Subject: Mobile robot for our laboratory

Hello,

Our group works on indoor navigation and remote presence. We need an omnidirectional mobile platform on mecanum wheels, which can drive ahead, sideways and turn on the spot among benches. We would take five a year, for ourselves and partner laboratories.

It carries our own gear: a 15.4 inch laptop (base 358 x 245 x 28 mm, 2.6 kg) as an open console facing forward, two loudspeakers of 160 x 150 x 102 mm, a router, a video encoder, and a camera with a 1/4-20 thread. The camera must look out from between 1.3 and 1.5 m above the floor. The gear has ordinary 230 V plugs and draws about 55 W together. On top of that we want to set down 10 kg of experiments on the platform.

The floors are dry and level, but have joints and dips of up to 5 mm. All four wheels must keep pressing on them, or our position estimate is lost. Leave 30 mm clear underneath for cables. The robot must pass a door 800 mm wide and turn on the spot in an aisle of 1 m, with everything plugged in. Complete with our gear, but without the experiments, it must stay below 60 kg, so that two people can lift it over a step.

We need at least 0.4 m/s in any direction and two hours of driving on a charge. A latching red stop button must cut the drives and stop the robot within 0.5 m. So must a loss of power.

Students will repair it. Any one wheel with its motor should come off with hand tools while the others stay on.

Our budget is 8,000 euros a robot, without our gear. How you make it, and where you buy, is up to you.

Kind regards

The designer's answer:

## What each wheel must carry and push

I allow 52 kg for the robot with its gear. With 10 kg on top and the weight evenly shared, each wheel carries 62 x 9.81 / 4 = 152 N.

Diagonal travel is the hardest case, as only two wheels drive. Starting at 0.5 m/s² takes 31 N, and rolling resistance, assumed at 5% of the weight, takes 30 N. Each driven wheel then needs 61 x 0.065 / (2√2) = 1.4 N m.

A 42 mm planetary gear motor gives 2.7 N m rated at the 65 mm wheel radius. Its 110 rpm without load is 0.75 m/s ahead, but only 0.53 m/s diagonally. At rated current the winding loses 2.8 A x 1.6 ohm = 4.5 V of 24, which leaves about 0.43 m/s.

## Four wheels on a floor that isn't flat

| Layout | Result |
|---|---|
| Wheels fixed to the deck | A 5 mm dip can unload one wheel, and the direction of travel is lost |
| Arms that swing about a lengthwise axis | With a pivot near the middle, 10 mm of travel over 246 mm tilts the axle by 2.3 degrees, and the rollers run on one end |
| **Leading and trailing arms** | The pivots lie across the robot, so every axle stays level |

Each arm pivots 55 mm from the robot's middle. The axle lies 200 mm beyond the pivot and the dampers 220 mm. Damper travel of 11 mm each way gives 10 mm at the wheel.

The spring stands at x = 277, close to the wheel at 255, so it hardly twists the arm. Its rate is 10.4 N/mm. Arms and wheels are estimated at 18 kg together, so the springs carry 34 kg unladen: 34 x 9.81 / 4 x 200 / 220 = 76 N, or 7.3 mm of compression. That leaves 6.6 mm of droop at the wheel, against the 5 mm asked. The payload brings the compression to 9.4 mm, near mid stroke.

## Where the side force goes

Mecanum rollers push sideways. At a friction of 0.6 the side part is 152 x 0.6 x 0.707 = 65 N a wheel. The outer pivot screw locates the arm with 0.3 mm of play, and the arm floats on the inner one, so the two never fight.

A side hanger takes two wheels, 130 N, 177 mm below the deck. Held only at its top edge, each of its two M4 screws would see 130 x 177 / 5 / 2 = 2.3 kN. Two stays to the battery bay, 107 mm above the pivots, take that moment away.

## A wheel whose rollers reach its edge

Rollers held at their ends need side plates just where the next roller should take over. I split each roller on a middle carrier and leave its ends free. Six stations, each carrying the wheel through 60.8 degrees, then overlap slightly. The gap at the carrier lowers the wheel by only 0.1 mm, because the tread is still 14.9 mm in radius there.

The price is a cantilevered pin. With the whole wheel load at its tip, the 8 mm root sees 152 x 39 = 5.9 N m, or 120 MPa. The load returns with every turn of the wheel and the root has a sharp shoulder, so I take alloy steel. A notch factor of 3 makes the amplitude 180 MPa, against about 400 for 42CrMo4, which must be ordered quenched and tempered.

The 130 mm wheel also follows from the clearance. The motor box reaches 26 mm below the axle. With a 100 mm wheel only 24 mm would remain.

## Motor, coupling and wheel in half the width

A belt drive would shorten the row, but adds pulleys and a tensioner. In line it just fits. From the middle outward, the box starts at 7 mm, the motor's tail lies at 27, the gearhead's face at 158, and the outer cheek ends at 300. The 12 mm axle runs in a 6901 bearing on each side of the wheel, so the gearhead carries torque only. The jaw coupling is good for 9 N m, against 5 N m peak.

## A deck that is also the cable duct

One 8 mm plate weighs as much as two of 4 mm. Set 20 mm apart on four ribs, and held against slip, two full plates are about 27 times as stiff (1,163 against 43 mm⁴ per mm of width). The gap carries the motor and battery leads.

The batteries hang in a bay below and come out through a hatch, which is also the payload's place. Counting only a strip 100 mm wide, 100 N at mid-span bends it at 20 MPa.

## A mast that can be changed

The gear will change, so the mast is slotted profile with bought brackets, not a welded frame. A shelf at 1,213 mm puts the camera's head at 1,378 mm. The laptop leans back 15 degrees on a tray, whose lower half is propped against the mast. The batteries sit behind the middle to balance it.

## Five a year on a fixed budget

The budget rules out castings and welding jigs. Nearly everything is flat plate, bar or profile, joined by screws. The roller tread is the one shape worth a mould: 48 halves a robot make 240 a year, all alike.

| Pieces | Material | Process |
|---|---|---|
| Deck, arm and bay plates, hangers, lugs, cheeks | 6061-T6 | laser; seats milled, holes in jigs |
| Ribs, bay sides | 6061-T6 bar | sawn, drilled |
| Hubs | 6061-T6 hexagon | turned, broached, milled |
| Axles; roller pins | C45; 42CrMo4 | turned, ground |
| Roller carriers | S355 | laser, milled |
| Roller halves | polyurethane on phosphor bronze | moulded on turned cores |
| Control box, bay walls, top shelf, laptop tray | 5052-H32 | laser, bent |
| Mast | 6063-T6 profile | sawn, tapped |
| Hooks, tray struts, stop bracket | S235 flat bar | bent, drilled |
| Motors, couplings, dampers, bearings, batteries, inverter, charger | – | bought |

Bent sheet is 5052, which folds at a radius of about its thickness. Plates that hold threads are 6061.

## Power, leads and stopping

Two 12.8 V, 18 Ah batteries in series hold 461 Wh. 80% of that at an estimated 150 W lasts just over 2.4 hours. A 300 W inverter feeds a mains strip, so the customer's plugs fit as they are and their 55 W is covered.

Each motor has one cable. It leaves the arm through a gland and runs in a free bow to a plug on the bay's wall, so the swing doesn't pull on it.

The stop button opens the contactor's coil circuit with one contact and the brake relays' with the other. A relay that drops, from the button or from lost power, puts its motor on 8.2 ohm. At full speed that is 24 / 9.8 = 2.4 A, 2.4 N m a wheel and about 145 N in all. The stop takes roughly 62 x 0.75² / 145 = 0.24 m, and more for the rotors' inertia.

Whoever stands in the robot's way must find the button at once. Behind the laptop's corner, 94 mm from the middle, it would show only 8 of its 30 mm from straight ahead. So a bracket of 40 x 3 mm flat steel carries it out over the control box's front, 128 mm from the middle. Its head stands 12 mm beside the laptop and 6 mm ahead of it, which leaves room for the 5 mm of travel. The bracket passes the mains strip's lead with about 6 mm to spare. If someone leans on the head with 100 N, 98 mm beyond the box's edge, the bar sees 100 x 98 / 60 = 163 MPa, against a yield of 235.

## Order of building and repair

The battery bay comes first, then the lower deck plate, the leads, the ribs and the upper plate. The arms are built on the bench and slid in from the ends. Two pivot screws, the damper pins and one plug free an arm. The control box is wired through its open rear, and its cover carries no lead. Cover and batteries go in last, so they come out first.

## Check against the brief

| Target | Verdict |
|---|---|
| 10 kg payload | met, about 20 MPa in the hatch against a yield of 240, and springs near mid stroke |
| Camera at 1.3 to 1.5 m | met, 1.38 m |
| Wheels press over 5 mm dips | to be tested; 6.6 mm of droop unladen if the mass is evenly shared, less at a lightly loaded corner |
| 30 mm clear | met, 35 mm at the box's screw heads at either end of travel |
| 800 mm door | met, 604 mm at the arms and about 700 with the laptop's leads |
| 1 m aisle | met, about 0.90 m swept with leads |
| Below 60 kg | met, 52 kg |
| 0.4 m/s in any direction | met, 0.43 m/s diagonally at rated torque |
| Two hours | met on the estimated power, 2.4 h |
| Stop within 0.5 m | to be tested; 0.24 m without the rotors, whose inertia must be had from the motor's maker and added first |
| One wheel off alone | met by the layout |
| 8,000 euros | not costed; plates, profile, one mould and bought drives serve it, but a priced parts list must show it before release |

Some weak spots remain. There is no holding brake, so the robot creeps on a ramp and must keep to the level floors of the brief. Sealing stops at the cable glands, so it must stay dry. The laptop's leads stand out beyond the deck and can catch. That is still open: angled plugs and a clip on the tray must bring them in before release. The lid closes only as far as the hooks.

design.py (build123d, millimetres) builds the pieces and their assembly, and ends with product, the parts list, where each made piece names the folder of its shop programs. Its other words: bodies: what moves as one, the first standing still; joins: how the copies of a body hold; joints: a tree, each at 0 in the pose drawn; stops: copies that meet at the end of a range; loops: pins that close a linkage; rolls: how it runs on the floor; springs: their two ends; cables: drawn only; order: each copy with the way it comes from, and how far; show: about six seconds of the product at work; along: threaded on before the wire is fixed; carries: the load of its use; yearly: how many are made in a year; spec: the ratings, loads, sizes and flows of such a product; drives: what moves each axis; tools: tool points with their payload; tolerances: datums, sizes and fits that matter, by piece. Part 1 of 4:

FILE: design.py
"""Omnidirectional laboratory robot: four mecanum wheels on sprung arms, a deck, a control box and a mast."""

import math
from collections import namedtuple

from build123d import *


RIGHT, LEFT, BACK, FRONT, UP, DOWN = (1, 0, 0), (-1, 0, 0), (0, 1, 0), (0, -1, 0), (0, 0, 1), (0, 0, -1)
BOTH = (-1, 1)
CORNERS = {"front right": (1, -1), "rear left": (-1, 1), "front left": (-1, -1), "rear right": (1, 1)}  # the rear pair repeats the front pair

# Threads: pitch, tap drill and clearance hole
TRIPOD = 6.35  # 1/4-20 UNC, to ISO 1222; the others are metric
PITCH = {2.5: 0.45, 3: 0.5, 4: 0.7, 5: 0.8, TRIPOD: 1.27, 8: 1.25, 12: 1.5}
CORE = {3: 2.5, 4: 3.3, 5: 4.2, TRIPOD: 5.1, 8: 6.8, 12: 10.5}
CLEAR = {3: 3.4, 4: 4.5, 5: 5.5, TRIPOD: 7, 8: 9}
SUNK_HEAD = 2.24  # ISO 10642: head over thread diameter
LEAD_IN, SHAFT_CHAMFER = 0.4, 0.5
EDGE_BREAK = 0.3  # on cut edges that a hand meets: routed on the large plates, brushed on the flats of the large bent pieces
REAM_STOCK = 0.2  # on the diameter
TAP_DEPTH = 12.5  # M4 in the edge of a plate
CLINCH_HOLE = {3: 4.2, 4: 5.4, 5: 6.4}
STANDOFF_HOLE, STANDOFF_LENGTH = 4.2, 10

# Deck: two plates on four ribs
DECK, DECK_TOP, DECK_PLATE = 600, 275, 4
RIB_WIDTH, RIB_HEIGHT = 10, 20
DECK_UNDER = DECK_TOP - 2 * DECK_PLATE - RIB_HEIGHT
SIDE_RIB_X, INNER_RIB_X = 293, 147
DECK_SCREW_PITCH = 85
DECK_SCREW_Y = [DECK_SCREW_PITCH * (k - 2.5) for k in range(6)]
POST_X, POST_Y = 229, 278
NOTCH_WIDTH, NOTCH_Y = 130, 215  # its inner end, from the deck's middle
DUCT_WIDTH, DUCT_LENGTH, DUCT_Y = 110, 48, -135  # cable way into the control box
RIB_DUCT_Y = -170
RIB_DUCT, EDGING = 10, 1.5
EARTH_AT = (137, -70)
SOCKET_X, SOCKET_Y, SOCKET_THREAD = 164, -285, 16

# Wheel
WHEEL_RADIUS, WHEEL_X, WHEEL_Y = 65, 255, 255
STATIONS, ROLLER_ANGLE, WHEEL_PHASE = 6, 45, 20
ROLLER_RADIUS, ROLLER_SPAN = 15, 30.4  # each half carries the wheel through this angle
ROLLER_CIRCLE = WHEEL_RADIUS - ROLLER_RADIUS
CARRIER_THICK, CARRIER_HEAD, CARRIER_FOOT, CARRIER_FOOT_HIGH, CARRIER_SCREW_Y = 8, 10, 39, 8, 14.5
PIN, PIN_TIP, PIN_PLAY, PIN_STEP, PIN_HALF, PIN_CHAMFER = 8, 6, 0.04, 30, 44.4, 0.3  # a root and a tip journal each side
PIN_SEAT, PIN_PRESS, PIN_COLLAR, PIN_SHOULDER = 12, 12.03, 14, 5
BUSH_OUTSIDE, BUSH_TIP, BUSH_CONE, ROLLER_PLAY = 14, 9, 18, 0.2
THRUST_WASHER = (9, 4.3, 0.8)  # ISO 7089 M4
ROLLER_START = 5.5
HUB_FLATS, HUB_WIDTH, HUB_SLOT, HUB_SLOT_DEPTH = 44, 42, 8.3, 3
CARRIER_DROP = ROLLER_CIRCLE - HUB_FLATS / 2 + HUB_SLOT_DEPTH
AXLE, AXLE_COLLAR, AXLE_END, AXLE_FLAT, AXLE_PLAY = 12, 15.5, 8, 7, 0.3
KEY, KEY_LENGTH, KEY_IN_AXLE, KEY_IN_HUB = 4, 20, 2.5, 1.8  # DIN 6885
BEARING_OUTSIDE, BEARING_WIDTH, BEARING_SHOULDER, BEARING_SEAT = 24, 6, 19, 23.98  # 6901 in an N7 seat

# Arm, drawn for the rear right corner
ARM_TOP, ARM_THICK, ARM_INNER, ARM_OUTER, ARM_STEP_X, ARM_STEP_Y = 150, 6, 5, 302, 287, 195
ARM_UNDER = ARM_TOP - ARM_THICK
ARM_ROOT_X, ARM_ROOT_Y, ARM_ROOT_END = 16, 22, 85  # narrower beside the centre hanger
PLATE, MODULE_DEPTH = 8, 90
WHEEL_ROOM = 74
CHEEK_X = [WHEEL_X + s * (WHEEL_ROOM + PLATE) / 2 for s in BOTH]
CHEEK_TOP, CHEEK_BELOW, CHEEK_CORNER = ARM_UNDER - WHEEL_RADIUS, 22, 16
CHEEK_SCREW_Y, DOWEL, DOWEL_LENGTH, DOWEL_PRESS, DOWEL_SLIP = 32, 4, 14, 3.98, 4.03
END_PLATE_X, MOTOR_PLATE_X, BOX_SCREW_Y = 11, 162, 25
BOX_BELOW, BOX_FLOOR = 22, 4
COVER_THICK, COVER_Y, GROOVE_WIDTH, GROOVE_DEPTH = 2, 41.25, 2.5, 2
MOTOR_FACE = MOTOR_PLATE_X - PLATE / 2
MOTOR_D, GEARHEAD_LENGTH, MOTOR_CAN, ENCODER_LENGTH = 42, 50, 67, 14
MOTOR_PILOT, MOTOR_PILOT_HIGH, MOTOR_CIRCLE, MOTOR_SHAFT = 25, 2.5, 32, 22
MOTOR_SCREWS = [(s * MOTOR_CIRCLE / 2 / math.sqrt(2), t * MOTOR_CIRCLE / 2 / math.sqrt(2)) for s in BOTH for t in BOTH]
PILOT_BORE, PILOT_DEPTH, SHAFT_HOLE = 25.1, 3, 10
COUPLING_D, COUPLING_X, COUPLING_HUB, SET_SCREW_AT = 25, 169, 12, 6
AXLE_START = COUPLING_X + 2 * COUPLING_HUB - WHEEL_X
AXLE_STEP, AXLE_FINISH = AXLE_START + 14, WHEEL_ROOM / 2 + BEARING_WIDTH + 1
GLAND_X, GLAND_Y = 27, 258
MOTOR_SOCKET_Z, MOTOR_SOCKET_HOLE, MOTOR_PLUG_END = 257, 16.2, 40  # GX16 connector in the bay wall

# Suspension
PIVOT_Y, PIVOT_Z, PIVOT_PIN, PIVOT_THREAD, PIVOT_PLAY = 55, 70, 10, 8, 0.3  # shoulder screws to ISO 7379
PIVOT_SHOULDERS = (20, 16)  # the arm floats on the inner one, and the outer one locates it
LUG_THICK, LUG_WIDTH, LUG_RADIUS, LUG_BORE, LUG_SCREW_Y, LUG_DOWEL_Y = 15, 60, 14, 12, 20, 10
PIVOT_FLANGE, LUG_SPOT_FACE = 1, 19
LUG_DOWEL_SLIP = 4.1  # room for the scatter of a pair's spacing
LUG_SEAT = PIVOT_SHOULDERS[1] - 2 * PIVOT_FLANGE - PIVOT_PLAY
HANGER_HALF, HANGER_BELOW, HANGER_THICK = 72, 17, 10
CENTRE_HANGER_X = 9
HANGER_SCREW_Y = (-40, 0, 40)
STAY, STAY_Y, STAY_Z = 10, 59.5, 177
HANGER_FACE_X = (CENTRE_HANGER_X + HANGER_THICK / 2, SIDE_RIB_X - HANGER_THICK / 2)
LUG_FACE_X = [x + way * (shoulder - LUG_SEAT) / 2 for x, way, shoulder in zip(HANGER_FACE_X, (1, -1), PIVOT_SHOULDERS)]
DAMPER_X, DAMPER_Y, DAMPER_STROKE = (80, 277), 275, 11
FORK_LENGTH, FORK_GAP, FORK_BASE, FORK_PIN_HIGH, FORK_RADIUS, FORK_SCREW_Y, FORK_PIN = 28, 10, 6, 13, 6.5, 9.5, 6
FORK_PLAIN, FORK_TAPPED = 11, 14.5  # from the middle of the gap to the outside of each cheek
LOWER_EYE, UPPER_EYE = ARM_TOP + FORK_PIN_HIGH, DECK_UNDER - FORK_PIN_HIGH
DAMPER_LENGTH = UPPER_EYE - LOWER_EYE
SPRING_OUTSIDE, SPRING_WIRE, SPRING_COILS, SPRING_FROM, SPRING_FITTED, SPRING_FREE = 25, 2.8, 5.5, 11, 41, 52  # 10.4 N/mm: at mid stroke with the payload on

# Battery bay
BAY_HALF, BAY_HEIGHT, BAY_FLOOR_THICK = 236, 80, 4
BAY_FLOOR = DECK_UNDER - BAY_HEIGHT
BAY_SCREW_Y = (-170, 0, 170)
WALL_THICK, WALL_Y, WALL_FLANGE, WALL_GAP, WALL_SCREW_IN, WALL_SCREW_Z = 3, 235, 26, 0.5, 17, (22, 58)
BATTERY_WIDTH, BATTERY_LENGTH, BATTERY_HEIGHT, BATTERY_TAB, BATTERY_TAB_HIGH = 98, 151, 95, (36, -62), 6
BATTERY_X, BATTERY_Y, BATTERY_ROOM = 66, 90, 0.8  # behind the middle, against the laptop's weight, and a hand's room apart
TAB_WIDTH, TAB_THICK, TAB_LENGTH, BOOT_LENGTH = 6.3, 0.8, 8, 17  # F2 tabs
HATCH_OPENING, HATCH_LEDGE, HATCH_Y, HATCH_SCREW_X, FINGER_HOLE = (238, 216), (11, 16), 77, 70, 22
LINER_THICK, LINER_GAP = 1, 1
PAD, PAD_THICK = (60, 40), 16  # the hatch squeezes it to 12
BATTERY_FUSE_AT, BATTERY_FUSE_LENGTH, BATTERY_FUSE_EAR = (60, -14), 36, -13
DECK_GAP = DECK_TOP - DECK_PLATE - RIB_HEIGHT / 2
FRAME_THICK = 6

# Control box
BOX_WIDTH, BOX_DEPTH, BOX_HEIGHT, BOX_FRONT, SHEET = 324, 100, 273, -185, 2
BOX_REAR = BOX_FRONT + BOX_DEPTH
TOP_RETURN, FLOOR_RETURN, SEAM = 45, 24, 0.4  # flanges that frame the opening at the rear
COVER_FROM, COVER_TO, COVER_SCREWS = 6, 250, [(s * 120, DECK_TOP + z) for s in BOTH for z in (15, 240)]
CHASSIS_SCREWS = [(s * 115, y) for s in BOTH for y in (-138, -102)]
TOGGLES = [(-128 + 32 * k, 354) for k in range(6)] + [(65, 337)]  # x, z; the last is the main switch
FUSE, PANEL_HOLE = (113, 337), 12.2
BUTTONS = [(-35, 480), (-17, 480)]
DISPLAY, DISPLAY_WINDOW = (-85, 479), (66, 20)
DISPLAY_HOLES = [(s * 37.5, t * 15.5) for s in BOTH for t in BOTH]  # 1602 module
LAMP_WINDOW_AT, LAMP_WINDOW = (60, 482), (120, 18)
BOARD_THICK = 1.6
CONTROL_BOARD_AT, CONTROL_BOARD = (61, 452), (140, 100)
BOARD_HOLE, BOARD_CORNER = 3.2, 2
CONTROL_BOARD_HOLES = [(s * 65, t * 45) for s in BOTH for t in BOTH]
CONTROL_PLUGS = {"supply": (-50, -41), "coil": (-62, -25), "stop": (-62, -11), "laptop": (-62, 5), "gyro": (-62, 23), "rail": (-18, 43), "display": (40, 41), "buttons": (62, 20), "toggles": (62, -8),
                 **{f"drive {k + 1}": (-31 + 26 * k, -41) for k in range(4)}}
DRIVER_Y, DRIVER_Z, DRIVER_BOARD = -124, {-1: 345, 1: 465}, (68, 112)  # each on the side wall of its wheel, the front wheel's below
DRIVER_HOLES = [(s * 29.5, t * 51.5) for s in BOTH for t in BOTH]
DRIVER_PLUGS = {"supply": (-17, -7), "motor": (7, -49), "signals": (0, 51)}
CONTACTOR_AT, CONTACTOR_STUD_X = (-70, -135), 30  # under the top
STRIP_AT, STRIP_STUD_X = (-72, 412), 50  # behind the panel, on flush studs
BOX_GLANDS, BOX_GLAND, BOX_GLAND_HIGH, BOX_GLAND_WAYS = [(35, 525), (85, 525)], 25, 30, [(-4, 0), (4, 0), (0, -4), (0, 4)]
STOP_AT, STOP_SHEET, STOP_HIGH, STOP_HOLE, STOP_SCREWS = (128, -250, DECK_TOP + BOX_HEIGHT), 3, 25, 22.3, [(-12, 110), (12, 110)]  # beside the laptop, and just ahead of its front

# Inverter and charger
SUPPLY_X, SUPPLY_REAR, SUPPLY_SHEET = 190, 20, 4
INVERTER, CHARGER, CHARGER_SHIFT = (50, 215, 115), (42, 150, 103), -4
SUPPLY_SCREW_Z, SUPPLY_FOOT_SCREWS, INVERTER_SCREW_Y = (30, 85, 140, 195), [(-14, 21), (14, 21)], -170
INVERTER_POSTS, POST_LENGTH, EARTH_STUD, EARTH_STUD_LENGTH = [(-36, 47), (-12, 47)], 18, (-24, 22), 8  # y, and height over the deck
OUTLET_AT, OUTLET = (186, -162), (31, 23, 18)  # to IEC 60320 sheet F, for a C14 plug

# Mast
PROFILES = {20: (3.1, 1.6, 5.5, 6.6, 3.9, 4.2), 30: (4.1, 2.1, 8.25, 9.85, 6, 6.8)}  # half mouth, lip, half groove, web's start, groove's floor, core hole
MAST_Y, LEG_LENGTH, MID_SHELF_THICK, UPRIGHT_X, UPRIGHT_LENGTH = 40, 500, 5, 115, 430
MID_SHELF_UNDER = DECK_TOP + LEG_LENGTH
MID_SHELF_TOP = MID_SHELF_UNDER + MID_SHELF_THICK
MID_SHELF_HALF, MID_SHELF_FRONT, MID_SHELF_REAR = 162, -45, 80
SHELF_UNDER, SHELF_THICK, SHELF_HALF, SHELF_REAR, SHELF_POST, SHELF_POST_HIGH, SHELF_POST_Y = MID_SHELF_TOP + UPRIGHT_LENGTH, 3, 180, 280, 35, 114, 35
SHELF_TOP = SHELF_UNDER + SHELF_THICK
END_CAP = 3
POLE_Y, POLE_LENGTH = -25, 650
GUSSETS = {20: (20, 18, 3, 12), 30: (30, 28, 4, 17)}  # leg, width, wall, screw from the corner
BRACE_RUN, BRACE_WIDTH, BRACE_THICK = 200, 18, 3
LOWER_RAIL_SCREW_X, UPPER_RAIL_SCREW_X, BEAM_SCREW_Y = 20, 70, (80, 260)

# Laptop and its tray
LAPTOP_AT, LAPTOP_LEAN, LID_OPEN = (-78, -254, 558), 15, 158
LAPTOP_WIDTH, LAPTOP_DEPTH, LAPTOP_THICK, LID_THICK, SCREEN = 358, 245, 28, 9, (331, 207)
TRAY_THICK, TRAY_WIDTH, TRAY_NECK, TRAY_FLANGE, HOOK_X, HOOK_WIDTH, HOOK_LENGTH = 3, 320, 140, 70, 69, 10, 45
LAPTOP_PAD, LAPTOP_PAD_AT = (25, 100, 2), (110, 80)
HOOK_PAD = (HOOK_WIDTH, 30, 1)
SIDE_STOP_Y, SIDE_STOP_WIDTH, SIDE_STOP_HIGH, SIDE_STOP_ROOM = 70, 30, 14, 1
STRUT_WIDTH, STRUT_FOOT, STRUT_HEAD = 15, (46, 92), (748, 771)  # along the tray, and up the mast
HOOK_BACK, HOOK_SCREW_Y = 85, (56, 76)
LAPTOP_ARM_FRONT, TRAY_SCREW_Y, LAPTOP_ARM_SCREW_Y = -185, (-172, -142), (-32, 8)

# Gear on the mast
SPEAKER, SPEAKER_X, SPEAKER_Y, SPEAKER_FOOT, SPEAKER_SCREW_X = (160, 150, 102), 98, 114, 4, 65
SPEAKER_TOP = SHELF_TOP + SPEAKER[2]
CAMERA_AT, CAMERA_HIGH, CAMERA_TILT = (-6, 150, SHELF_TOP), 165, 25  # how far back it stands, and its tilt toward the floor
MAINS_STRIP, MAINS_STRIP_TOP, MAINS_FIRST, MAINS_PITCH, MAINS_TURN, TIE_Z = (48, 38, 350), 1335, 1254, 46, 215, (1093, 997)
LAPTOP_ADAPTER, GEAR_ADAPTER, ADAPTER_X, ADAPTER_CORNER, ADAPTER_TIE_Y = (60, 32, 140), (60, 76, 48), 64, 5, 17
FOAM_TAPE = (18, 60, 1)
MAINS_FACE = POLE_Y - 10 - FOAM_TAPE[2] - MAINS_STRIP[1]


# ---------------------------------------------------------------- features

def at(point, z=UP, x=None):
    """A place: its origin, and the ways that its z and x point."""
    return Location(Plane(point, x_dir=x or (UP if abs(Vector(z).normalized().X) > 0.9 else RIGHT), z_dir=z))


def block(x0, x1, y0, y1, z0, z1, mode=Mode.ADD):
    with Locations(((x0 + x1) / 2, (y0 + y1) / 2, (z0 + z1) / 2)):
        Box(abs(x1 - x0), abs(y1 - y0), abs(z1 - z0), mode=mode)


def rod(d, length, point=(0, 0, 0), way=UP, mode=Mode.ADD):
    with Locations(at(point, way)):
        Cylinder(d / 2, length, align=(Align.CENTER, Align.CENTER, Align.MIN), mode=mode)


def outline(*corners, plane=Plane.XY, radius=0):
    with BuildSketch(plane) as sketch:
        Polygon(*corners, align=None)
        if radius:
            fillet(sketch.vertices(), radius)
    return sketch.sketch


def rounded(width, height, radius, *centres, plane=Plane.XY):
    with BuildSketch(plane) as sketch:
        with Locations(*(centres or [(0, 0)])):
            RectangleRounded(width, height, radius)
    return sketch.sketch


def turned(*corners, mode=Mode.ADD):
    """Revolves a half section of (radius, z) corners about z."""
    revolve(outline(*corners, plane=Plane.XZ), Axis.Z, mode=mode)


def bend_radius(thick):
    """Inside a bend: one thickness, and a quarter more from 3 mm."""
    return thick if thick < 3 else math.ceil(1.25 * thick)


def bent(plane, thick, *corners):
    """The section of a bent sheet: the corners lie on one face, the metal to their left."""
    points = [Vector(c) for c in corners]
    ways = [(b - a).normalized() for a, b in zip(points, points[1:])]
    lefts = [Vector(-w.Y, w.X) for w in ways]
    other = [p + (m + n) * (thick / (1 + m.dot(n))) for p, m, n in zip(points, [lefts[0], *lefts], [*lefts, lefts[-1]])]
    with BuildSketch(plane) as sketch:
        Polygon(*[(p.X, p.Y) for p in points + other[::-1]], align=None)
        for near, far, before, after in zip(points[1:], other[1:], ways, ways[1:]):
            outer, inner = (near, far) if before.cross(after).Z > 0 else (far, near)
            fillet(sketch.vertices().sort_by_distance(outer)[0], bend_radius(thick) + thick)
            fillet(sketch.vertices().sort_by_distance(inner)[0], bend_radius(thick))
    return sketch.sketch


def cut_edges(sheet, thick):
    """The edges between a bent sheet's two skins and its narrow cut faces."""
    narrow = lambda face: 2 * face.area < thick * sum(edge.length for edge in face.edges())
    on_cuts, on_skins = ([edge for face in sheet.faces() if narrow(face) == cut for edge in face.edges()] for cut in (True, False))
    return [edge for edge in on_cuts if edge in on_skins]


Holes = namedtuple("Holes", "kind d points along depth blind", defaults=[False])  # kind: drilled, sunk (for a screw of d), tapped or reamed


def pilot(row):
    """Diameter and depth of the drill that opens a row of holes."""
    d = {"drilled": row.d, "sunk": CLEAR.get(row.d), "tapped": CORE.get(row.d), "reamed": round(row.d - REAM_STOCK, 1)}[row.kind]
    return d, row.depth + row.blind * (3 * PITCH[row.d] if row.kind == "tapped" else 1)


def drill(*table):
    """Cuts a table of holes; blind ones end in the point of a 118 degree drill."""
    for row in table:
        d, depth = pilot(row)
        r = (d if row.kind == "sunk" else row.d) / 2
        mouth = {"sunk": SUNK_HEAD * row.d / 2, "reamed": r + LEAD_IN}.get(row.kind)
        section = [(0, 0), *([(mouth, 0), (r, r - mouth)] if mouth else [(r, 0)])]
        if not row.blind:
            section += [(r, -row.depth), (0, -row.depth)]
        else:
            section += [*([(r, -row.depth), (d / 2, -row.depth)] if row.kind == "tapped" else [(r, -depth)]), (d / 2, -depth), (0, -depth - 0.3 * d)]
        cutter = Solid.revolve(outline(*section, plane=Plane.XZ).face(), 360, Axis.Z)
        with Locations(*[at(p, -Vector(row.along)) for p in row.points]):
            add(cutter, mode=Mode.SUBTRACT)


def edge_holes(top, thick, ys, kind="tapped", d=4, depth=TAP_DEPTH):
    """Blind holes in the top edge of an upright plate, whose x points up."""
    return Holes(kind, d, [(top, y, thick / 2) for y in ys], LEFT, depth, True)


def on_face(z, points):
    return [(x, y, z) for x, y in points]


def quartered(*points):
    return [(s * x, t * y) for s, t in CORNERS.values() for x, y in points]


# ---------------------------------------------------------------- deck and battery bay

SIDE_SCREWS = [(s * SIDE_RIB_X, y) for s in BOTH for y in DECK_SCREW_Y]
HANGER_SCREWS = [(x, y) for x, y in SIDE_SCREWS if abs(y) < HANGER_HALF]
DECK_BOLTS = [p for p in SIDE_SCREWS if p not in HANGER_SCREWS] + quartered((POST_X, POST_Y))
BAY_SCREWS = [(s * INNER_RIB_X, y) for s in BOTH for y in DECK_SCREW_Y]
FORK_SCREWS = [(x, DAMPER_Y + s * FORK_SCREW_Y) for x in DAMPER_X for s in BOTH]
FOOT_SCREW_Y = [MAST_Y + s * (15 + GUSSETS[30][3]) for s in BOTH]
FOOT_SCREWS = [(s * INNER_RIB_X, y) for s in BOTH for y in FOOT_SCREW_Y]
SUPPLY_SCREWS = [(SUPPLY_X + x, SUPPLY_REAR + y) for x, y in SUPPLY_FOOT_SCREWS]
HATCH = [size + 2 * ledge for size, ledge in zip(HATCH_OPENING, HATCH_LEDGE)]
HATCH_SCREW = (HATCH_SCREW_X, (HATCH[1] - HATCH_LEDGE[1]) / 2)
HATCH_SCREWS = [(x, HATCH_Y + y) for x, y in quartered(HATCH_SCREW)]
BATTERY_FUSE_SCREW = (BATTERY_FUSE_AT[0], BATTERY_FUSE_AT[1] + BATTERY_FUSE_EAR)

DECK_BOTTOM_HOLES = [Holes("tapped", 4, on_face(DECK_PLATE, [BATTERY_FUSE_SCREW]), DOWN, DECK_PLATE)]
DECK_TOP_HOLES = [
    Holes("sunk", 4, on_face(DECK_PLATE, HANGER_SCREWS + DECK_BOLTS + BAY_SCREWS), DOWN, DECK_PLATE),
    Holes("tapped", 4, on_face(DECK_PLATE, CHASSIS_SCREWS + SUPPLY_SCREWS + [EARTH_AT]), DOWN, DECK_PLATE),
]


def make_deck_top():
    with BuildPart() as plate:
        extrude(rounded(DECK, DECK, 2), DECK_PLATE)
        extrude(rounded(DUCT_WIDTH, DUCT_LENGTH, 8, (0, DUCT_Y)), DECK_PLATE, mode=Mode.SUBTRACT)
        extrude(rounded(*HATCH_OPENING, 6, (0, HATCH_Y)), DECK_PLATE, mode=Mode.SUBTRACT)
        drill(*DECK_TOP_HOLES,
              Holes("drilled", CLEAR[5], on_face(DECK_PLATE, FOOT_SCREWS), DOWN, DECK_PLATE),
              Holes("drilled", CLINCH_HOLE[4], on_face(DECK_PLATE, HATCH_SCREWS), DOWN, DECK_PLATE),
              Holes("drilled", CLEAR[4], [(SUPPLY_X, INVERTER_SCREW_Y, DECK_PLATE)], DOWN, DECK_PLATE),
              Holes("drilled", SOCKET_THREAD + 0.3, [(SOCKET_X, SOCKET_Y, DECK_PLATE)], DOWN, DECK_PLATE))
    return plate.part


def make_deck_bottom():
    with BuildPart() as plate:
        extrude(rounded(DECK, DECK, 2), DECK_PLATE)
        extrude(rounded(NOTCH_WIDTH, DECK - 2 * NOTCH_Y, 3, (0, DECK / 2), (0, -DECK / 2)), DECK_PLATE, mode=Mode.SUBTRACT)  # for the motor cables
        extrude(rounded(2 * BATTERY_X + BATTERY_WIDTH + 4, BATTERY_LENGTH + 20, 8, (0, BATTERY_Y)), DECK_PLATE, mode=Mode.SUBTRACT)  # the batteries stand through it
        extrude(rounded(96, 190, 12, *quartered((220, 115))), DECK_PLATE, mode=Mode.SUBTRACT)  # lightening
        drill(*DECK_BOTTOM_HOLES, Holes("drilled", CLEAR[4], on_face(DECK_PLATE, HANGER_SCREWS + DECK_BOLTS + BAY_SCREWS + quartered(*FORK_SCREWS)), DOWN, DECK_PLATE))
    return plate.part


SIDE_RIB_HOLES = [Holes("drilled", CLEAR[4], [(0, y, RIB_HEIGHT) for y in DECK_SCREW_Y], DOWN, RIB_HEIGHT)]
INNER_RIB_HOLES = [
    *SIDE_RIB_HOLES,
    Holes("tapped", 5, [(0, y, RIB_HEIGHT) for y in FOOT_SCREW_Y], DOWN, 11, True),
    Holes("drilled", RIB_DUCT, [(RIB_WIDTH / 2, RIB_DUCT_Y, RIB_HEIGHT / 2)], LEFT, RIB_WIDTH),
]


def rib(holes):
    with BuildPart() as bar:
        block(-RIB_WIDTH / 2, RIB_WIDTH / 2, -DECK / 2, DECK / 2, 0, RIB_HEIGHT)
        drill(*holes)
    return bar.part


def make_side_rib():
    return rib(SIDE_RIB_HOLES)


def make_inner_rib():
    return rib(INNER_RIB_HOLES)


WALL_SCREW_Y = WALL_Y - WALL_SCREW_IN
BAY_SIDE_HOLES = [
    Holes("tapped", 4, [(0, y, BAY_HEIGHT) for y in DECK_SCREW_Y], DOWN, 10, True),
    Holes("tapped", 4, [(0, y, 0) for y in BAY_SCREW_Y], UP, 10, True),
    Holes("drilled", CLEAR[4], [(PLATE / 2, s * WALL_SCREW_Y, z) for s in BOTH for z in WALL_SCREW_Z], LEFT, PLATE),
    Holes("drilled", CLEAR[5], [(PLATE / 2, s * STAY_Y, STAY_Z - BAY_FLOOR) for s in BOTH], LEFT, PLATE),
]


def make_bay_side():
    with BuildPart() as side:
        block(-PLATE / 2, PLATE / 2, -BAY_HALF, BAY_HALF, 0, BAY_HEIGHT)
        drill(*BAY_SIDE_HOLES)
    return side.part


BAY_FLOOR_SCREWS = [(s * INNER_RIB_X, y) for s in BOTH for y in BAY_SCREW_Y]
CENTRE_SCREWS = [(s * CENTRE_HANGER_X, y) for s in BOTH for y in HANGER_SCREW_Y]


def make_bay_floor():
    with BuildPart() as floor:
        extrude(rounded(2 * INNER_RIB_X + PLATE + 4, 2 * BAY_HALF, 2), BAY_FLOOR_THICK)
        extrude(rounded(130, 110, 12, (0, -145)), BAY_FLOOR_THICK, mode=Mode.SUBTRACT)  # air for the batteries
        drill(Holes("drilled", CLEAR[4], on_face(BAY_FLOOR_THICK, BAY_FLOOR_SCREWS + CENTRE_SCREWS), DOWN, BAY_FLOOR_THICK))
    return floor.part


BAY_FRAME_HOLES = [Holes("drilled", CLEAR[4], on_face(FRAME_THICK, CENTRE_SCREWS), DOWN, FRAME_THICK)]
BATTERIES = [(s * BATTERY_X, BATTERY_Y) for s in BOTH]


def make_bay_frame():  # locates both batteries
    with BuildPart() as frame:
        extrude(rounded(2 * BATTERY_X + BATTERY_WIDTH + 26, BATTERY_LENGTH + 26, 4, (0, BATTERY_Y)), FRAME_THICK)
        extrude(rounded(2 * CENTRE_HANGER_X + 14, 2 * HANGER_SCREW_Y[-1] + 24, 4), FRAME_THICK)
        extrude(rounded(BATTERY_WIDTH + 2 * BATTERY_ROOM, BATTERY_LENGTH + 2 * BATTERY_ROOM, 2, *BATTERIES), FRAME_THICK, mode=Mode.SUBTRACT)
        drill(*BAY_FRAME_HOLES)
    return frame.part


WALL_HALF = INNER_RIB_X - PLATE / 2 - 0.1


def make_bay_wall():
    top = BAY_HEIGHT + DECK_PLATE + RIB_HEIGHT - WALL_GAP
    with BuildPart() as wall:
        extrude(bent(Plane.XY.offset(WALL_GAP), WALL_THICK, (WALL_HALF, -WALL_FLANGE), (WALL_HALF, 0), (-WALL_HALF, 0), (-WALL_HALF, -WALL_FLANGE)), BAY_HEIGHT - 2 * WALL_GAP)
        block(1 - NOTCH_WIDTH / 2, NOTCH_WIDTH / 2 - 1, -WALL_THICK, 0, BAY_HEIGHT - WALL_GAP, top)  # tongue that closes the deck's notch
        drill(Holes("drilled", MOTOR_SOCKET_HOLE, [(s * GLAND_X, 0, MOTOR_SOCKET_Z - BAY_FLOOR) for s in BOTH], FRONT, WALL_THICK),
              *[Holes("drilled", CLINCH_HOLE[4], [(s * WALL_HALF, -WALL_SCREW_IN, z) for z in WALL_SCREW_Z], (-s, 0, 0), WALL_THICK) for s in BOTH])
    return wall.part


HATCH_HOLES = [Holes("sunk", 4, on_face(DECK_PLATE, quartered(HATCH_SCREW)), DOWN, DECK_PLATE)]
FINGER_AT = (0, HATCH_OPENING[1] / 2 - FINGER_HOLE)


def make_battery_hatch():  # it lies on the deck all round its opening
    with BuildPart() as hatch:
        extrude(rounded(*HATCH, 6), DECK_PLATE)
        drill(*HATCH_HOLES, Holes("drilled", FINGER_HOLE, [(*FINGER_AT, DECK_PLATE)], DOWN, DECK_PLATE))
    return hatch.part


def make_hatch_liner():  # insulates the hatch over the batteries
    with BuildPart() as liner:
        extrude(rounded(*[size - 2 * LINER_GAP for size in HATCH_OPENING], 6), LINER_THICK)
        drill(Holes("drilled", FINGER_HOLE, [(*FINGER_AT, LINER_THICK)], DOWN, LINER_THICK))
    return liner.part


def make_battery_pad():
    with BuildPart() as pad:
        extrude(rounded(*PAD, 4), PAD_THICK)
    return pad.part


# ---------------------------------------------------------------- hangers and arms

SIDE_HANGER_TOP, CENTRE_HANGER_TOP = DECK_UNDER - PIVOT_Z, BAY_FLOOR - BAY_FLOOR_THICK - PIVOT_Z
PIVOT_HOLES = Holes("tapped", PIVOT_THREAD, [(0, s * PIVOT_Y, HANGER_THICK) for s in BOTH], DOWN, HANGER_THICK)
SIDE_HANGER_HOLES = [
    PIVOT_HOLES,
    edge_holes(SIDE_HANGER_TOP, HANGER_THICK, DECK_SCREW_Y[2:4], depth=10),
    Holes("drilled", CLEAR[5], [(STAY_Z - PIVOT_Z, s * STAY_Y, HANGER_THICK) for s in BOTH], DOWN, HANGER_THICK),
]
CENTRE_HANGER_HOLES = [PIVOT_HOLES, edge_holes(CENTRE_HANGER_TOP, HANGER_THICK, HANGER_SCREW_Y)]


def hanger(top, holes):
    with BuildPart() as plate:
        block(-HANGER_BELOW, top, -HANGER_HALF, HANGER_HALF, 0, HANGER_THICK)
        fillet(plate.edges().filter_by(Axis.Z).group_by(Axis.X)[0], 6)
        extrude(rounded(top - 40, 2 * HANGER_HALF - 50, 12, (top / 2 - 5, 0)), HANGER_THICK, mode=Mode.SUBTRACT)  # lightening
        drill(*holes)
    return plate.part


def make_side_hanger():
    return hanger(SIDE_HANGER_TOP, SIDE_HANGER_HOLES)


def make_centre_hanger():
    return hanger(CENTRE_HANGER_TOP, CENTRE_HANGER_HOLES)


STAY_START = INNER_RIB_X + PLATE / 2
STAY_LENGTH = HANGER_FACE_X[1] - STAY_START
STAY_HOLES = [Holes("tapped", 5, [(0, 0, z)], way, 14, True) for z, way in ((0, UP), (STAY_LENGTH, DOWN))]


def make_hanger_stay():  # leads the wheels' side force from a side hanger into the battery bay
    with BuildPart() as stay:
        rod(STAY, STAY_LENGTH)
        drill(*STAY_HOLES)
    return stay.part


CHEEK_SCREWS = [(x, WHEEL_Y + s * CHEEK_SCREW_Y) for x in CHEEK_X for s in BOTH]
CHEEK_DOWELS = [(x, WHEEL_Y) for x in CHEEK_X]
BOX_SCREWS = [(x, WHEEL_Y + s * BOX_SCREW_Y) for x in (MOTOR_PLATE_X, END_PLATE_X) for s in BOTH]
LUG_SCREWS, LUG_DOWELS = ([(x, PIVOT_Y + s * y) for x in (LUG_FACE_X[0] + LUG_THICK / 2, LUG_FACE_X[1] - LUG_THICK / 2) for s in BOTH] for y in (LUG_SCREW_Y, LUG_DOWEL_Y))


def arm_holes(hand):
    row = lambda kind, d, points: Holes(kind, d, [(hand * x, y, ARM_THICK) for x, y in points], DOWN, ARM_THICK)
    return [row("sunk", 4, CHEEK_SCREWS + BOX_SCREWS), row("drilled", CLEAR[4], LUG_SCREWS + FORK_SCREWS), row("reamed", DOWEL_SLIP, CHEEK_DOWELS), row("reamed", LUG_DOWEL_SLIP, LUG_DOWELS),
            row("tapped", 12, [(GLAND_X, GLAND_Y)])]


def make_arm_plate():
    with BuildPart() as plate:
        extrude(outline((ARM_ROOT_X, ARM_ROOT_Y), (ARM_STEP_X, ARM_ROOT_Y), (ARM_STEP_X, ARM_STEP_Y), (ARM_OUTER, ARM_STEP_Y), (ARM_OUTER, DECK / 2), (ARM_INNER, DECK / 2),
                        (ARM_INNER, ARM_ROOT_END), (ARM_ROOT_X, ARM_ROOT_END), radius=2), ARM_THICK)
        extrude(rounded(190, 110, 20, ((ARM_INNER + ARM_STEP_X) / 2, 105)), ARM_THICK, mode=Mode.SUBTRACT)  # lightening
        drill(*arm_holes(1))
    return plate.part


def make_mirrored_arm_plate():
    with BuildPart() as plate:
        add(mirror(make_arm_plate(), Plane.YZ, mode=Mode.PRIVATE))
    return plate.part


LUG_TOP = ARM_UNDER - PIVOT_Z
LUG_HOLES = [
    Holes("reamed", LUG_BORE, [(0, 0, LUG_SEAT)], DOWN, LUG_SEAT),
    edge_holes(LUG_TOP, LUG_THICK, (-LUG_SCREW_Y, LUG_SCREW_Y)),
    edge_holes(LUG_TOP, LUG_THICK, (-LUG_DOWEL_Y, LUG_DOWEL_Y), "reamed", DOWEL_PRESS, 9),
]


def make_pivot_lug():
    with BuildPart() as lug:
        half = LUG_WIDTH / 2
        extrude(outline((LUG_TOP, -half), (LUG_TOP, half), (LUG_TOP - 35, half), (0, LUG_RADIUS), (-LUG_RADIUS, LUG_RADIUS / 2), (-LUG_RADIUS, -LUG_RADIUS / 2), (0, -LUG_RADIUS), (LUG_TOP - 35, -half)), LUG_THICK)
        fillet(lug.edges().filter_by(Axis.Z).filter_by_position(Axis.X, -LUG_RADIUS, 0), 8)
        rod(LUG_SPOT_FACE, LUG_THICK, (0, 0, LUG_SEAT), mode=Mode.SUBTRACT)  # sets the length over both bushes' flanges
        drill(*LUG_HOLES, Holes("reamed", LUG_BORE, [(0, 0, 0)], UP, LUG_SEAT))
    return lug.part


CHEEK_HOLES = [
    edge_holes(CHEEK_TOP, PLATE, (-CHEEK_SCREW_Y, CHEEK_SCREW_Y)),
    edge_holes(CHEEK_TOP, PLATE, [0], "reamed", DOWEL_PRESS, 9),
]


def make_cheek():
    with BuildPart() as cheek:
        block(-CHEEK_BELOW, CHEEK_TOP, -MODULE_DEPTH / 2, MODULE_DEPTH / 2, 0, PLATE)
        chamfer(cheek.edges().filter_by(Axis.Z).group_by(Axis.X)[0], CHEEK_CORNER)
        seat, floor = BEARING_SEAT / 2, PLATE - BEARING_WIDTH
        turned((0, 0), (BEARING_SHOULDER / 2, 0), (BEARING_SHOULDER / 2, floor), (seat, floor), (seat, PLATE - LEAD_IN), (seat + LEAD_IN, PLATE), (0, PLATE), mode=Mode.SUBTRACT)
        drill(*CHEEK_HOLES)
    return cheek.part


END_PLATE_HOLES = [
    edge_holes(CHEEK_TOP, PLATE, (-BOX_SCREW_Y, BOX_SCREW_Y)),
    Holes("tapped", 4, [(-BOX_BELOW, s * BOX_SCREW_Y, PLATE / 2) for s in BOTH], RIGHT, 10, True),
]
MOTOR_HOLES = [Holes("sunk", 4, on_face(0, MOTOR_SCREWS), UP, PLATE), Holes("drilled", SHAFT_HOLE, [(0, 0, 0)], UP, PLATE)]


def make_end_plate():
    with BuildPart() as plate:
        block(-BOX_BELOW, CHEEK_TOP, -MODULE_DEPTH / 2, MODULE_DEPTH / 2, 0, PLATE)
        for s in BOTH:
            block(-BOX_BELOW, CHEEK_TOP, s * COVER_Y - GROOVE_WIDTH / 2, s * COVER_Y + GROOVE_WIDTH / 2, PLATE - GROOVE_DEPTH, PLATE, Mode.SUBTRACT)  # the covers slide in these
        drill(*END_PLATE_HOLES)
    return plate.part


def make_motor_plate():
    with BuildPart() as plate:
        add(make_end_plate())
        seat, floor = PILOT_BORE / 2, PLATE - PILOT_DEPTH
        turned((0, floor), (seat, floor), (seat, PLATE - LEAD_IN), (seat + LEAD_IN, PLATE), (0, PLATE), mode=Mode.SUBTRACT)  # takes the gearhead's pilot
        drill(*MOTOR_HOLES)
    return plate.part


BOX_SPAN, BOX_MIDDLE = MOTOR_PLATE_X - END_PLATE_X, (MOTOR_PLATE_X + END_PLATE_X) / 2
BOX_FLOOR_HOLES = [Holes("drilled", CLEAR[4], on_face(BOX_FLOOR, quartered((BOX_SPAN / 2, BOX_SCREW_Y))), DOWN, BOX_FLOOR)]
COVER_HEIGHT = CHEEK_TOP + BOX_BELOW - 0.5


def make_box_floor():
    with BuildPart() as floor:
        extrude(rounded(BOX_SPAN + PLATE, MODULE_DEPTH, 1), BOX_FLOOR)
        extrude(rounded(90, 5, 2.4, *[(0, 12 * k) for k in (-1, 0, 1)]), BOX_FLOOR, mode=Mode.SUBTRACT)  # air for the motor
        drill(*BOX_FLOOR_HOLES)
    return floor.part


def make_box_cover():
    with BuildPart() as cover:
        extrude(rounded(BOX_SPAN - PLATE + 2 * GROOVE_DEPTH - 0.8, COVER_HEIGHT, 1), COVER_THICK)
    return cover.part


FORK_HOLES = [
    Holes("reamed", FORK_PIN, [(FORK_PLAIN, 0, FORK_PIN_HIGH)], LEFT, FORK_PLAIN),
    Holes("tapped", 5, [(-FORK_TAPPED, 0, FORK_PIN_HIGH)], RIGHT, FORK_TAPPED),
    Holes("tapped", 4, [(0, s * FORK_SCREW_Y, FORK_BASE) for s in BOTH], DOWN, FORK_BASE),
]


def make_fork():
    with BuildPart() as fork:
        half, top = FORK_LENGTH / 2, FORK_PIN_HIGH + FORK_RADIUS
        extrude(outline((-half, 0), (half, 0), (half, FORK_BASE + 2), (5, top), (-5, top), (-half, FORK_BASE + 2), plane=Plane.YZ.offset(-FORK_TAPPED)), FORK_TAPPED + FORK_PLAIN)
        fillet(fork.edges().filter_by(Axis.X).group_by(Axis.Z)[-1], FORK_RADIUS)
        block(-FORK_GAP / 2, FORK_GAP / 2, -half, half, FORK_BASE, top, Mode.SUBTRACT)
        drill(*FORK_HOLES)
    return fork.part


def make_spring():
    with BuildPart() as spring:
        rod(SPRING_OUTSIDE, SPRING_FITTED)
        rod(SPRING_OUTSIDE - 2 * SPRING_WIRE, SPRING_FITTED, mode=Mode.SUBTRACT)
    return spring.part


# ---------------------------------------------------------------- wheel

def make_axle():
    r, end, c = AXLE / 2, AXLE_END / 2, SHAFT_CHAMFER
    with BuildPart() as axle:
        turned((0, AXLE_START), (end - c, AXLE_START), (end, AXLE_START + c), (end, AXLE_STEP), (r - c, AXLE_STEP), (r, AXLE_STEP + c), (r, -WHEEL_ROOM / 2),
               (AXLE_COLLAR / 2, -WHEEL_ROOM / 2), (AXLE_COLLAR / 2, -HUB_WIDTH / 2), (r, -HUB_WIDTH / 2), (r, AXLE_FINISH - c), (r - c, AXLE_FINISH), (0, AXLE_FINISH))
        block(AXLE_FLAT - end, end, -end, end, AXLE_START, AXLE_START + COUPLING_HUB, Mode.SUBTRACT)  # flat for the coupling's set screw
        with BuildSketch(Plane.YZ.offset(r - KEY_IN_AXLE)):
            SlotOverall(KEY_LENGTH, KEY, rotation=90)
        extrude(amount=KEY, mode=Mode.SUBTRACT)
    return axle.part


SPACER_BORE, SPACER_LENGTH = AXLE + 0.2, (WHEEL_ROOM - HUB_WIDTH) / 2 - AXLE_PLAY


def make_axle_spacer():
    with BuildPart() as spacer:
        rod(AXLE_COLLAR, SPACER_LENGTH)
        rod(SPACER_BORE, SPACER_LENGTH, mode=Mode.SUBTRACT)
    return spacer.part


def station(number, hand):
    """A roller's middle in the hub's frame: z along the roller, x outward. hand is 1 for a right-hand wheel."""
    lean = math.radians(ROLLER_ANGLE)
    return Rot(0, 0, number * 360 / STATIONS) * at((ROLLER_CIRCLE, 0, 0), (0, hand * math.sin(lean), math.cos(lean)), RIGHT)


def hub_holes(number, hand):
    place = Plane(station(number, hand))
    return Holes("tapped", 4, [tuple(place.from_local_coords((-CARRIER_DROP, s * CARRIER_SCREW_Y, 0))) for s in BOTH], tuple(-place.x_dir), 9.5, True)


def make_right_hub():
    with BuildPart() as hub:
        with BuildSketch():
            RegularPolygon(HUB_FLATS / 2, STATIONS, major_radius=False, rotation=30)
        extrude(amount=HUB_WIDTH / 2, both=True)
        r, half = AXLE / 2, HUB_WIDTH / 2
        turned((0, -half), (r + LEAD_IN, -half), (r, LEAD_IN - half), (r, half - LEAD_IN), (r + LEAD_IN, half), (0, half), mode=Mode.SUBTRACT)
        block(0, r + KEY_IN_HUB, -KEY / 2, KEY / 2, -half, half, Mode.SUBTRACT)
        with Locations(*[station(k, 1) * Pos(-CARRIER_DROP, 0, 0) for k in range(STATIONS)]):
            Box(10, 2 * CARRIER_FOOT, HUB_SLOT, align=(Align.MIN, Align.CENTER, Align.CENTER), mode=Mode.SUBTRACT)
        drill(*[hub_holes(k, 1) for k in range(STATIONS)])
    return hub.part


def make_left_hub():
    with BuildPart() as hub:
        add(mirror(make_right_hub(), Plane.XZ, mode=Mode.PRIVATE))
    return hub.part


CARRIER_HOLES = [
    Holes("reamed", PIN_SEAT, [(0, 0, CARRIER_THICK / 2)], DOWN, CARRIER_THICK),
    Holes("drilled", CLEAR[4], [(-CARRIER_DROP, s * CARRIER_SCREW_Y, 0) for s in BOTH], RIGHT, CARRIER_FOOT_HIGH),
]


def make_roller_carrier():
    with BuildPart() as carrier:
        with BuildSketch() as plan:
            Circle(CARRIER_HEAD)
            Rectangle(CARRIER_DROP, 2 * CARRIER_HEAD, align=(Align.MAX, Align.CENTER))
            with Locations((-CARRIER_DROP, 0)):
                Rectangle(CARRIER_FOOT_HIGH, CARRIER_FOOT, align=(Align.MIN, Align.CENTER))
            fillet([v for v in plan.vertices() if abs(abs(v.Y) - CARRIER_HEAD) < 0.01 and v.X < -1], 0.6)
        extrude(amount=CARRIER_THICK / 2, both=True)
        drill(*CARRIER_HOLES)
    return carrier.part


PIN_HOLES = [Holes("tapped", 4, [(0, 0, s * PIN_HALF)], (0, 0, -s), 9, True) for s in BOTH]
PIN_RUN, PIN_TIP_RUN = PIN - PIN_PLAY, PIN_TIP - PIN_PLAY


def make_roller_pin():  # pressed home against its collar; each roller half runs between a shoulder and the pin's end
    root, tip, press, c = PIN_RUN / 2, PIN_TIP_RUN / 2, PIN_PRESS / 2, PIN_CHAMFER
    half = [(root, PIN_SHOULDER), (root, PIN_STEP - c), (root - c, PIN_STEP), (tip, PIN_STEP), (tip, PIN_HALF - c), (tip - c, PIN_HALF), (0, PIN_HALF)]
    middle = [(press - c, -PIN_SHOULDER), (press, c - PIN_SHOULDER), (press, CARRIER_THICK / 2), (PIN_COLLAR / 2, CARRIER_THICK / 2), (PIN_COLLAR / 2, PIN_SHOULDER)]
    with BuildPart() as pin:
        turned(*[(r, -z) for r, z in half[::-1]], *middle, *half)
        drill(*PIN_HOLES)
    return pin.part


BUSH_START, BUSH_END = PIN_SHOULDER + ROLLER_PLAY, PIN_HALF - ROLLER_PLAY
BUSH_OUTLINE = [(0, BUSH_START), (BUSH_OUTSIDE / 2, BUSH_START), (BUSH_OUTSIDE / 2, BUSH_CONE), (BUSH_TIP / 2, BUSH_END), (0, BUSH_END)]
BUSH_HOLES = [Holes("reamed", PIN, [(0, 0, BUSH_START)], UP, PIN_STEP - BUSH_START + 1, True), Holes("reamed", PIN_TIP, [(0, 0, BUSH_START)], UP, BUSH_END - BUSH_START)]


def make_roller_bush():  # the roller's core, which backs its tread to the tip; greased in its bore, and knurled outside
    with BuildPart() as bush:
        turned(*BUSH_OUTLINE)
        drill(*BUSH_HOLES)
    return bush.part


def roller_point(angle):
    """Radius and place along the roller of the ring that meets the floor when the wheel has turned by angle."""
    u, lean = math.radians(angle), math.radians(ROLLER_ANGLE)
    along = ROLLER_CIRCLE * math.cos(lean) ** 2 / math.sin(lean) * math.tan(u) + WHEEL_RADIUS * math.sin(lean) * math.sin(u)
    return math.hypot(1, math.cos(lean) * math.tan(u)) * (WHEEL_RADIUS * math.cos(u) - ROLLER_CIRCLE), along


ROLLER_ARC = [(ROLLER_RADIUS - 0.1, ROLLER_START), roller_point(2 * ROLLER_SPAN / 3), roller_point(ROLLER_SPAN)]
ROLLER_END = ROLLER_ARC[-1][1]


def make_roller():  # polyurethane of 95 Shore A, moulded on its core
    with BuildPart() as roller:
        with BuildSketch(Plane.XZ):
            with BuildLine():
                ThreePointArc(*ROLLER_ARC)
                Polyline(ROLLER_ARC[-1], (0, ROLLER_END), (0, ROLLER_START), ROLLER_ARC[0])
            make_face()
        revolve(axis=Axis.Z)
        turned(*BUSH_OUTLINE, mode=Mode.SUBTRACT)
    return roller.part


# ---------------------------------------------------------------- control box

def around(centre, offsets):
    return [(centre[0] + x, centre[1] + z) for x, z in offsets]


def on_wall(y, points):
    """Places on an upright wall of the control box, from the deck's top."""
    return [(x, y, z - DECK_TOP) for x, z in points]


DISPLAY_SCREWS, CONTROL_SCREWS = around(DISPLAY, DISPLAY_HOLES), around(CONTROL_BOARD_AT, CONTROL_BOARD_HOLES)
DRIVER_SCREWS = {(s, t): around((DRIVER_Y, DRIVER_Z[t]), DRIVER_HOLES) for s, t in CORNERS.values()}  # y and z on a side wall
CONTACTOR_STUDS = around(CONTACTOR_AT, [(s * CONTACTOR_STUD_X, 0) for s in BOTH])
STRIP_STUDS = around(STRIP_AT, [(s * STRIP_STUD_X, 0) for s in BOTH])

def make_control_chassis(edge_break=EDGE_BREAK):  # it carries all the electrics, and is open at the rear
    half, flat = BOX_WIDTH / 2, 2 * SHEET
    on_top = lambda points: [(x, y - BOX_FRONT, BOX_HEIGHT) for x, y in points]
    with BuildPart() as chassis:
        extrude(bent(Plane.XY.offset(flat), SHEET, (-half, BOX_DEPTH), (-half, 0), (half, 0), (half, BOX_DEPTH)), BOX_HEIGHT - 2 * flat)
        extrude(bent(Plane.YZ, SHEET, (BOX_DEPTH / 2, BOX_HEIGHT), (0, BOX_HEIGHT), (0, 0), (BOX_DEPTH / 2, 0)), half - flat, both=True)
        for corners in ([(BOX_DEPTH, BOX_HEIGHT - TOP_RETURN), (BOX_DEPTH, BOX_HEIGHT), (flat + 1, BOX_HEIGHT)], [(flat + 1, 0), (BOX_DEPTH, 0), (BOX_DEPTH, FLOOR_RETURN)]):
            extrude(bent(Plane.YZ, SHEET, *corners), half - SHEET - SEAM, both=True)
        for s in BOTH:  # sides, top and floor run on to narrow seams
            block(s * half, s * (half - SHEET), flat + 1, BOX_DEPTH, 0, BOX_HEIGHT)
        for size, (x, z) in ((DISPLAY_WINDOW, DISPLAY), (LAMP_WINDOW, LAMP_WINDOW_AT)):
            extrude(rounded(*size, 1, (x, z - DECK_TOP), plane=Plane.XZ), -SHEET, mode=Mode.SUBTRACT)
        extrude(rounded(DUCT_WIDTH, DUCT_LENGTH, 8, (0, DUCT_Y - BOX_FRONT)), SHEET, mode=Mode.SUBTRACT)
        if edge_break:
            chamfer([edge for edge in cut_edges(chassis, SHEET) if edge.length > 2 * flat], edge_break)  # all but the corners' reliefs
        drill(Holes("drilled", PANEL_HOLE, on_wall(0, [*TOGGLES, FUSE, *BUTTONS]), BACK, SHEET),
              Holes("drilled", STANDOFF_HOLE, on_wall(0, DISPLAY_SCREWS + CONTROL_SCREWS), BACK, SHEET),
              Holes("drilled", 3, on_wall(0, STRIP_STUDS), BACK, SHEET),
              Holes("drilled", 4, on_top(CONTACTOR_STUDS), DOWN, SHEET),
              Holes("drilled", CLINCH_HOLE[4], on_top(around(STOP_AT, STOP_SCREWS)), DOWN, SHEET),
              Holes("drilled", CLINCH_HOLE[4], on_wall(BOX_DEPTH, COVER_SCREWS), FRONT, SHEET),
              Holes("drilled", BOX_GLAND + 0.2, on_wall(BOX_DEPTH, BOX_GLANDS), FRONT, SHEET),
              Holes("drilled", CLEAR[4], [(x, y - BOX_FRONT, SHEET) for x, y in CHASSIS_SCREWS], DOWN, SHEET),
              *[Holes("drilled", STANDOFF_HOLE, [(s * half, y - BOX_FRONT, z - DECK_TOP) for y, z in screws], (-s, 0, 0), SHEET) for (s, _), screws in DRIVER_SCREWS.items()])
    return chassis.part


def make_control_cover():  # no lead is fixed to it or passes through it
    half, notch = BOX_WIDTH / 2 - 1, BOX_HEIGHT - TOP_RETURN + 3
    left, right = BOX_GLANDS[0][0] - BOX_GLAND, BOX_GLANDS[1][0] + BOX_GLAND
    with BuildPart() as cover:
        extrude(outline((-half, COVER_FROM), (half, COVER_FROM), (half, COVER_TO), (right, COVER_TO), (right, notch), (left, notch), (left, COVER_TO), (-half, COVER_TO), radius=3), SHEET)
        drill(Holes("drilled", CLEAR[4], [(x, z - DECK_TOP, SHEET) for x, z in COVER_SCREWS], DOWN, SHEET))
    return cover.part


def make_stop_bracket():
    with BuildPart() as bracket:
        extrude(bent(Plane.YZ, STOP_SHEET, (0, STOP_HIGH + 17), (0, 0), (122, 0)), 20, both=True)  # its foot reaches back onto the control box
        chamfer(bracket.edges().filter_by(Axis.Y).group_by(Axis.Z)[-1], 10)
        drill(Holes("drilled", STOP_HOLE, [(0, 0, STOP_HIGH)], BACK, STOP_SHEET), Holes("drilled", CLEAR[4], on_face(STOP_SHEET, STOP_SCREWS), DOWN, STOP_SHEET))
    return bracket.part


def make_supply_bracket():
    with BuildPart() as bracket:
        extrude(bent(Plane.YZ, SUPPLY_SHEET, (0, INVERTER[2] + CHARGER[2]), (0, 0), (32, 0)), INVERTER[0] / 2, both=True)
        fillet(bracket.edges().filter_by(Axis.Y).group_by(Axis.Z)[-1], 5)
        drill(Holes("drilled", CLEAR[4], [(0, 0, z) for z in SUPPLY_SCREW_Z], BACK, SUPPLY_SHEET), Holes("drilled", CLEAR[4], on_face(SUPPLY_SHEET, SUPPLY_FOOT_SCREWS), DOWN, SUPPLY_SHEET))
    return bracket.part


def circuit_board(size, holes):
    with BuildPart() as board:
        extrude(rounded(*size, BOARD_CORNER), BOARD_THICK)
        drill(Holes("drilled", BOARD_HOLE, on_face(BOARD_THICK, holes), DOWN, BOARD_THICK))
    return board.part


def make_control_board():
    return circuit_board(CONTROL_BOARD, CONTROL_BOARD_HOLES)


def make_driver_board():
    return circuit_board(DRIVER_BOARD, DRIVER_HOLES)


# ---------------------------------------------------------------- mast

def profile_outline(size):
    """Corners of a square profile with a slot in each side."""
    mouth, lip, groove, web, floor, _ = PROFILES[size]
    h = size / 2
    half = [(h - 1, h), (mouth, h), (mouth, h - lip), (groove, h - lip), (groove, web), (groove - web + floor, floor)]
    side = half + [(-x, y) for x, y in half[::-1]]
    return [p for turn in (lambda x, y: (x, y), lambda x, y: (-y, x), lambda x, y: (-x, -y), lambda x, y: (y, -x)) for p in (turn(*q) for q in side)]


def core_threads(size, length, ends):
    return [Holes("tapped", {20: 5, 30: 8}[size], [(0, 0, length * end)], DOWN if end else UP, 18) for end in ends]


def profile(size, length, ends=()):
    with BuildPart() as bar:
        extrude(outline(*profile_outline(size)), length)
        rod(PROFILES[size][5], length, mode=Mode.SUBTRACT)
        drill(*core_threads(size, length, ends))
    return bar.part


MEMBERS = {  # profile, length, tapped ends
    "leg": (30, LEG_LENGTH, (1,)),
    "lower rail": (30, 2 * INNER_RIB_X - 30, ()),
    "laptop arm": (30, MAST_Y - 16 - LAPTOP_ARM_FRONT, ()),
    "upright": (20, UPRIGHT_LENGTH, (0, 1)),
    "upper rail": (20, 2 * UPRIGHT_X - 20, ()),
    "shelf beam": (20, SHELF_REAR - MAST_Y - 10 - END_CAP, ()),
    "pole": (20, POLE_LENGTH, (0,)),
}


def make_leg():
    return profile(*MEMBERS["leg"])


def make_lower_rail():
    return profile(*MEMBERS["lower rail"])


def make_laptop_arm():
    return profile(*MEMBERS["laptop arm"])


def make_upright():
    return profile(*MEMBERS["upright"])


def make_upper_rail():
    return profile(*MEMBERS["upper rail"])


def make_shelf_beam():
    return profile(*MEMBERS["shelf beam"])


def make_pole():
    return profile(*MEMBERS["pole"])


GUSSET_REACH = 10 + GUSSETS[20][3]
COLUMNS = [(-UPRIGHT_X, MAST_Y), (UPRIGHT_X, MAST_Y), (0, POLE_Y)]
COLUMN_GUSSET_SCREWS = [(-UPRIGHT_X, MAST_Y - GUSSET_REACH), (UPRIGHT_X, MAST_Y - GUSSET_REACH), (0, POLE_Y + GUSSET_REACH)]
LEG_TOPS = [(s * INNER_RIB_X, MAST_Y) for s in BOTH]
LOWER_RAIL_SCREWS, UPPER_RAIL_SCREWS = ([(s * x, MAST_Y) for s in BOTH] for x in (LOWER_RAIL_SCREW_X, UPPER_RAIL_SCREW_X))
LAPTOP_ARM_SCREWS = [(LAPTOP_AT[0], y) for y in LAPTOP_ARM_SCREW_Y]
MID_SHELF_HOLES = [
    Holes("sunk", 5, on_face(0, COLUMNS), UP, MID_SHELF_THICK),
    Holes("tapped", 5, on_face(0, COLUMN_GUSSET_SCREWS), UP, MID_SHELF_THICK),
]


def make_mid_shelf():
    with BuildPart() as shelf:
        extrude(outline((-MID_SHELF_HALF, MID_SHELF_REAR), (-MID_SHELF_HALF, 0), (-100, MID_SHELF_FRONT), (30, MID_SHELF_FRONT), (30, 0), (MID_SHELF_HALF, 0), (MID_SHELF_HALF, MID_SHELF_REAR), radius=4), MID_SHELF_THICK)
        extrude(rounded(5, 8, 1, *[(ADAPTER_X + s * (LAPTOP_ADAPTER[0] / 2 + 1), ADAPTER_TIE_Y) for s in BOTH]), MID_SHELF_THICK, mode=Mode.SUBTRACT)  # for the adapters' tie
        drill(*MID_SHELF_HOLES,
              Holes("drilled", CLEAR[8], on_face(0, LEG_TOPS), UP, MID_SHELF_THICK),
              Holes("drilled", CLEAR[5], on_face(0, LOWER_RAIL_SCREWS + LAPTOP_ARM_SCREWS), UP, MID_SHELF_THICK))
    return shelf.part


BEAM_SCREWS = [(s * UPRIGHT_X, y) for s in BOTH for y in BEAM_SCREW_Y]
SPEAKER_SCREWS = [(s * SPEAKER_X + t * SPEAKER_SCREW_X, SPEAKER_Y) for s in BOTH for t in BOTH]
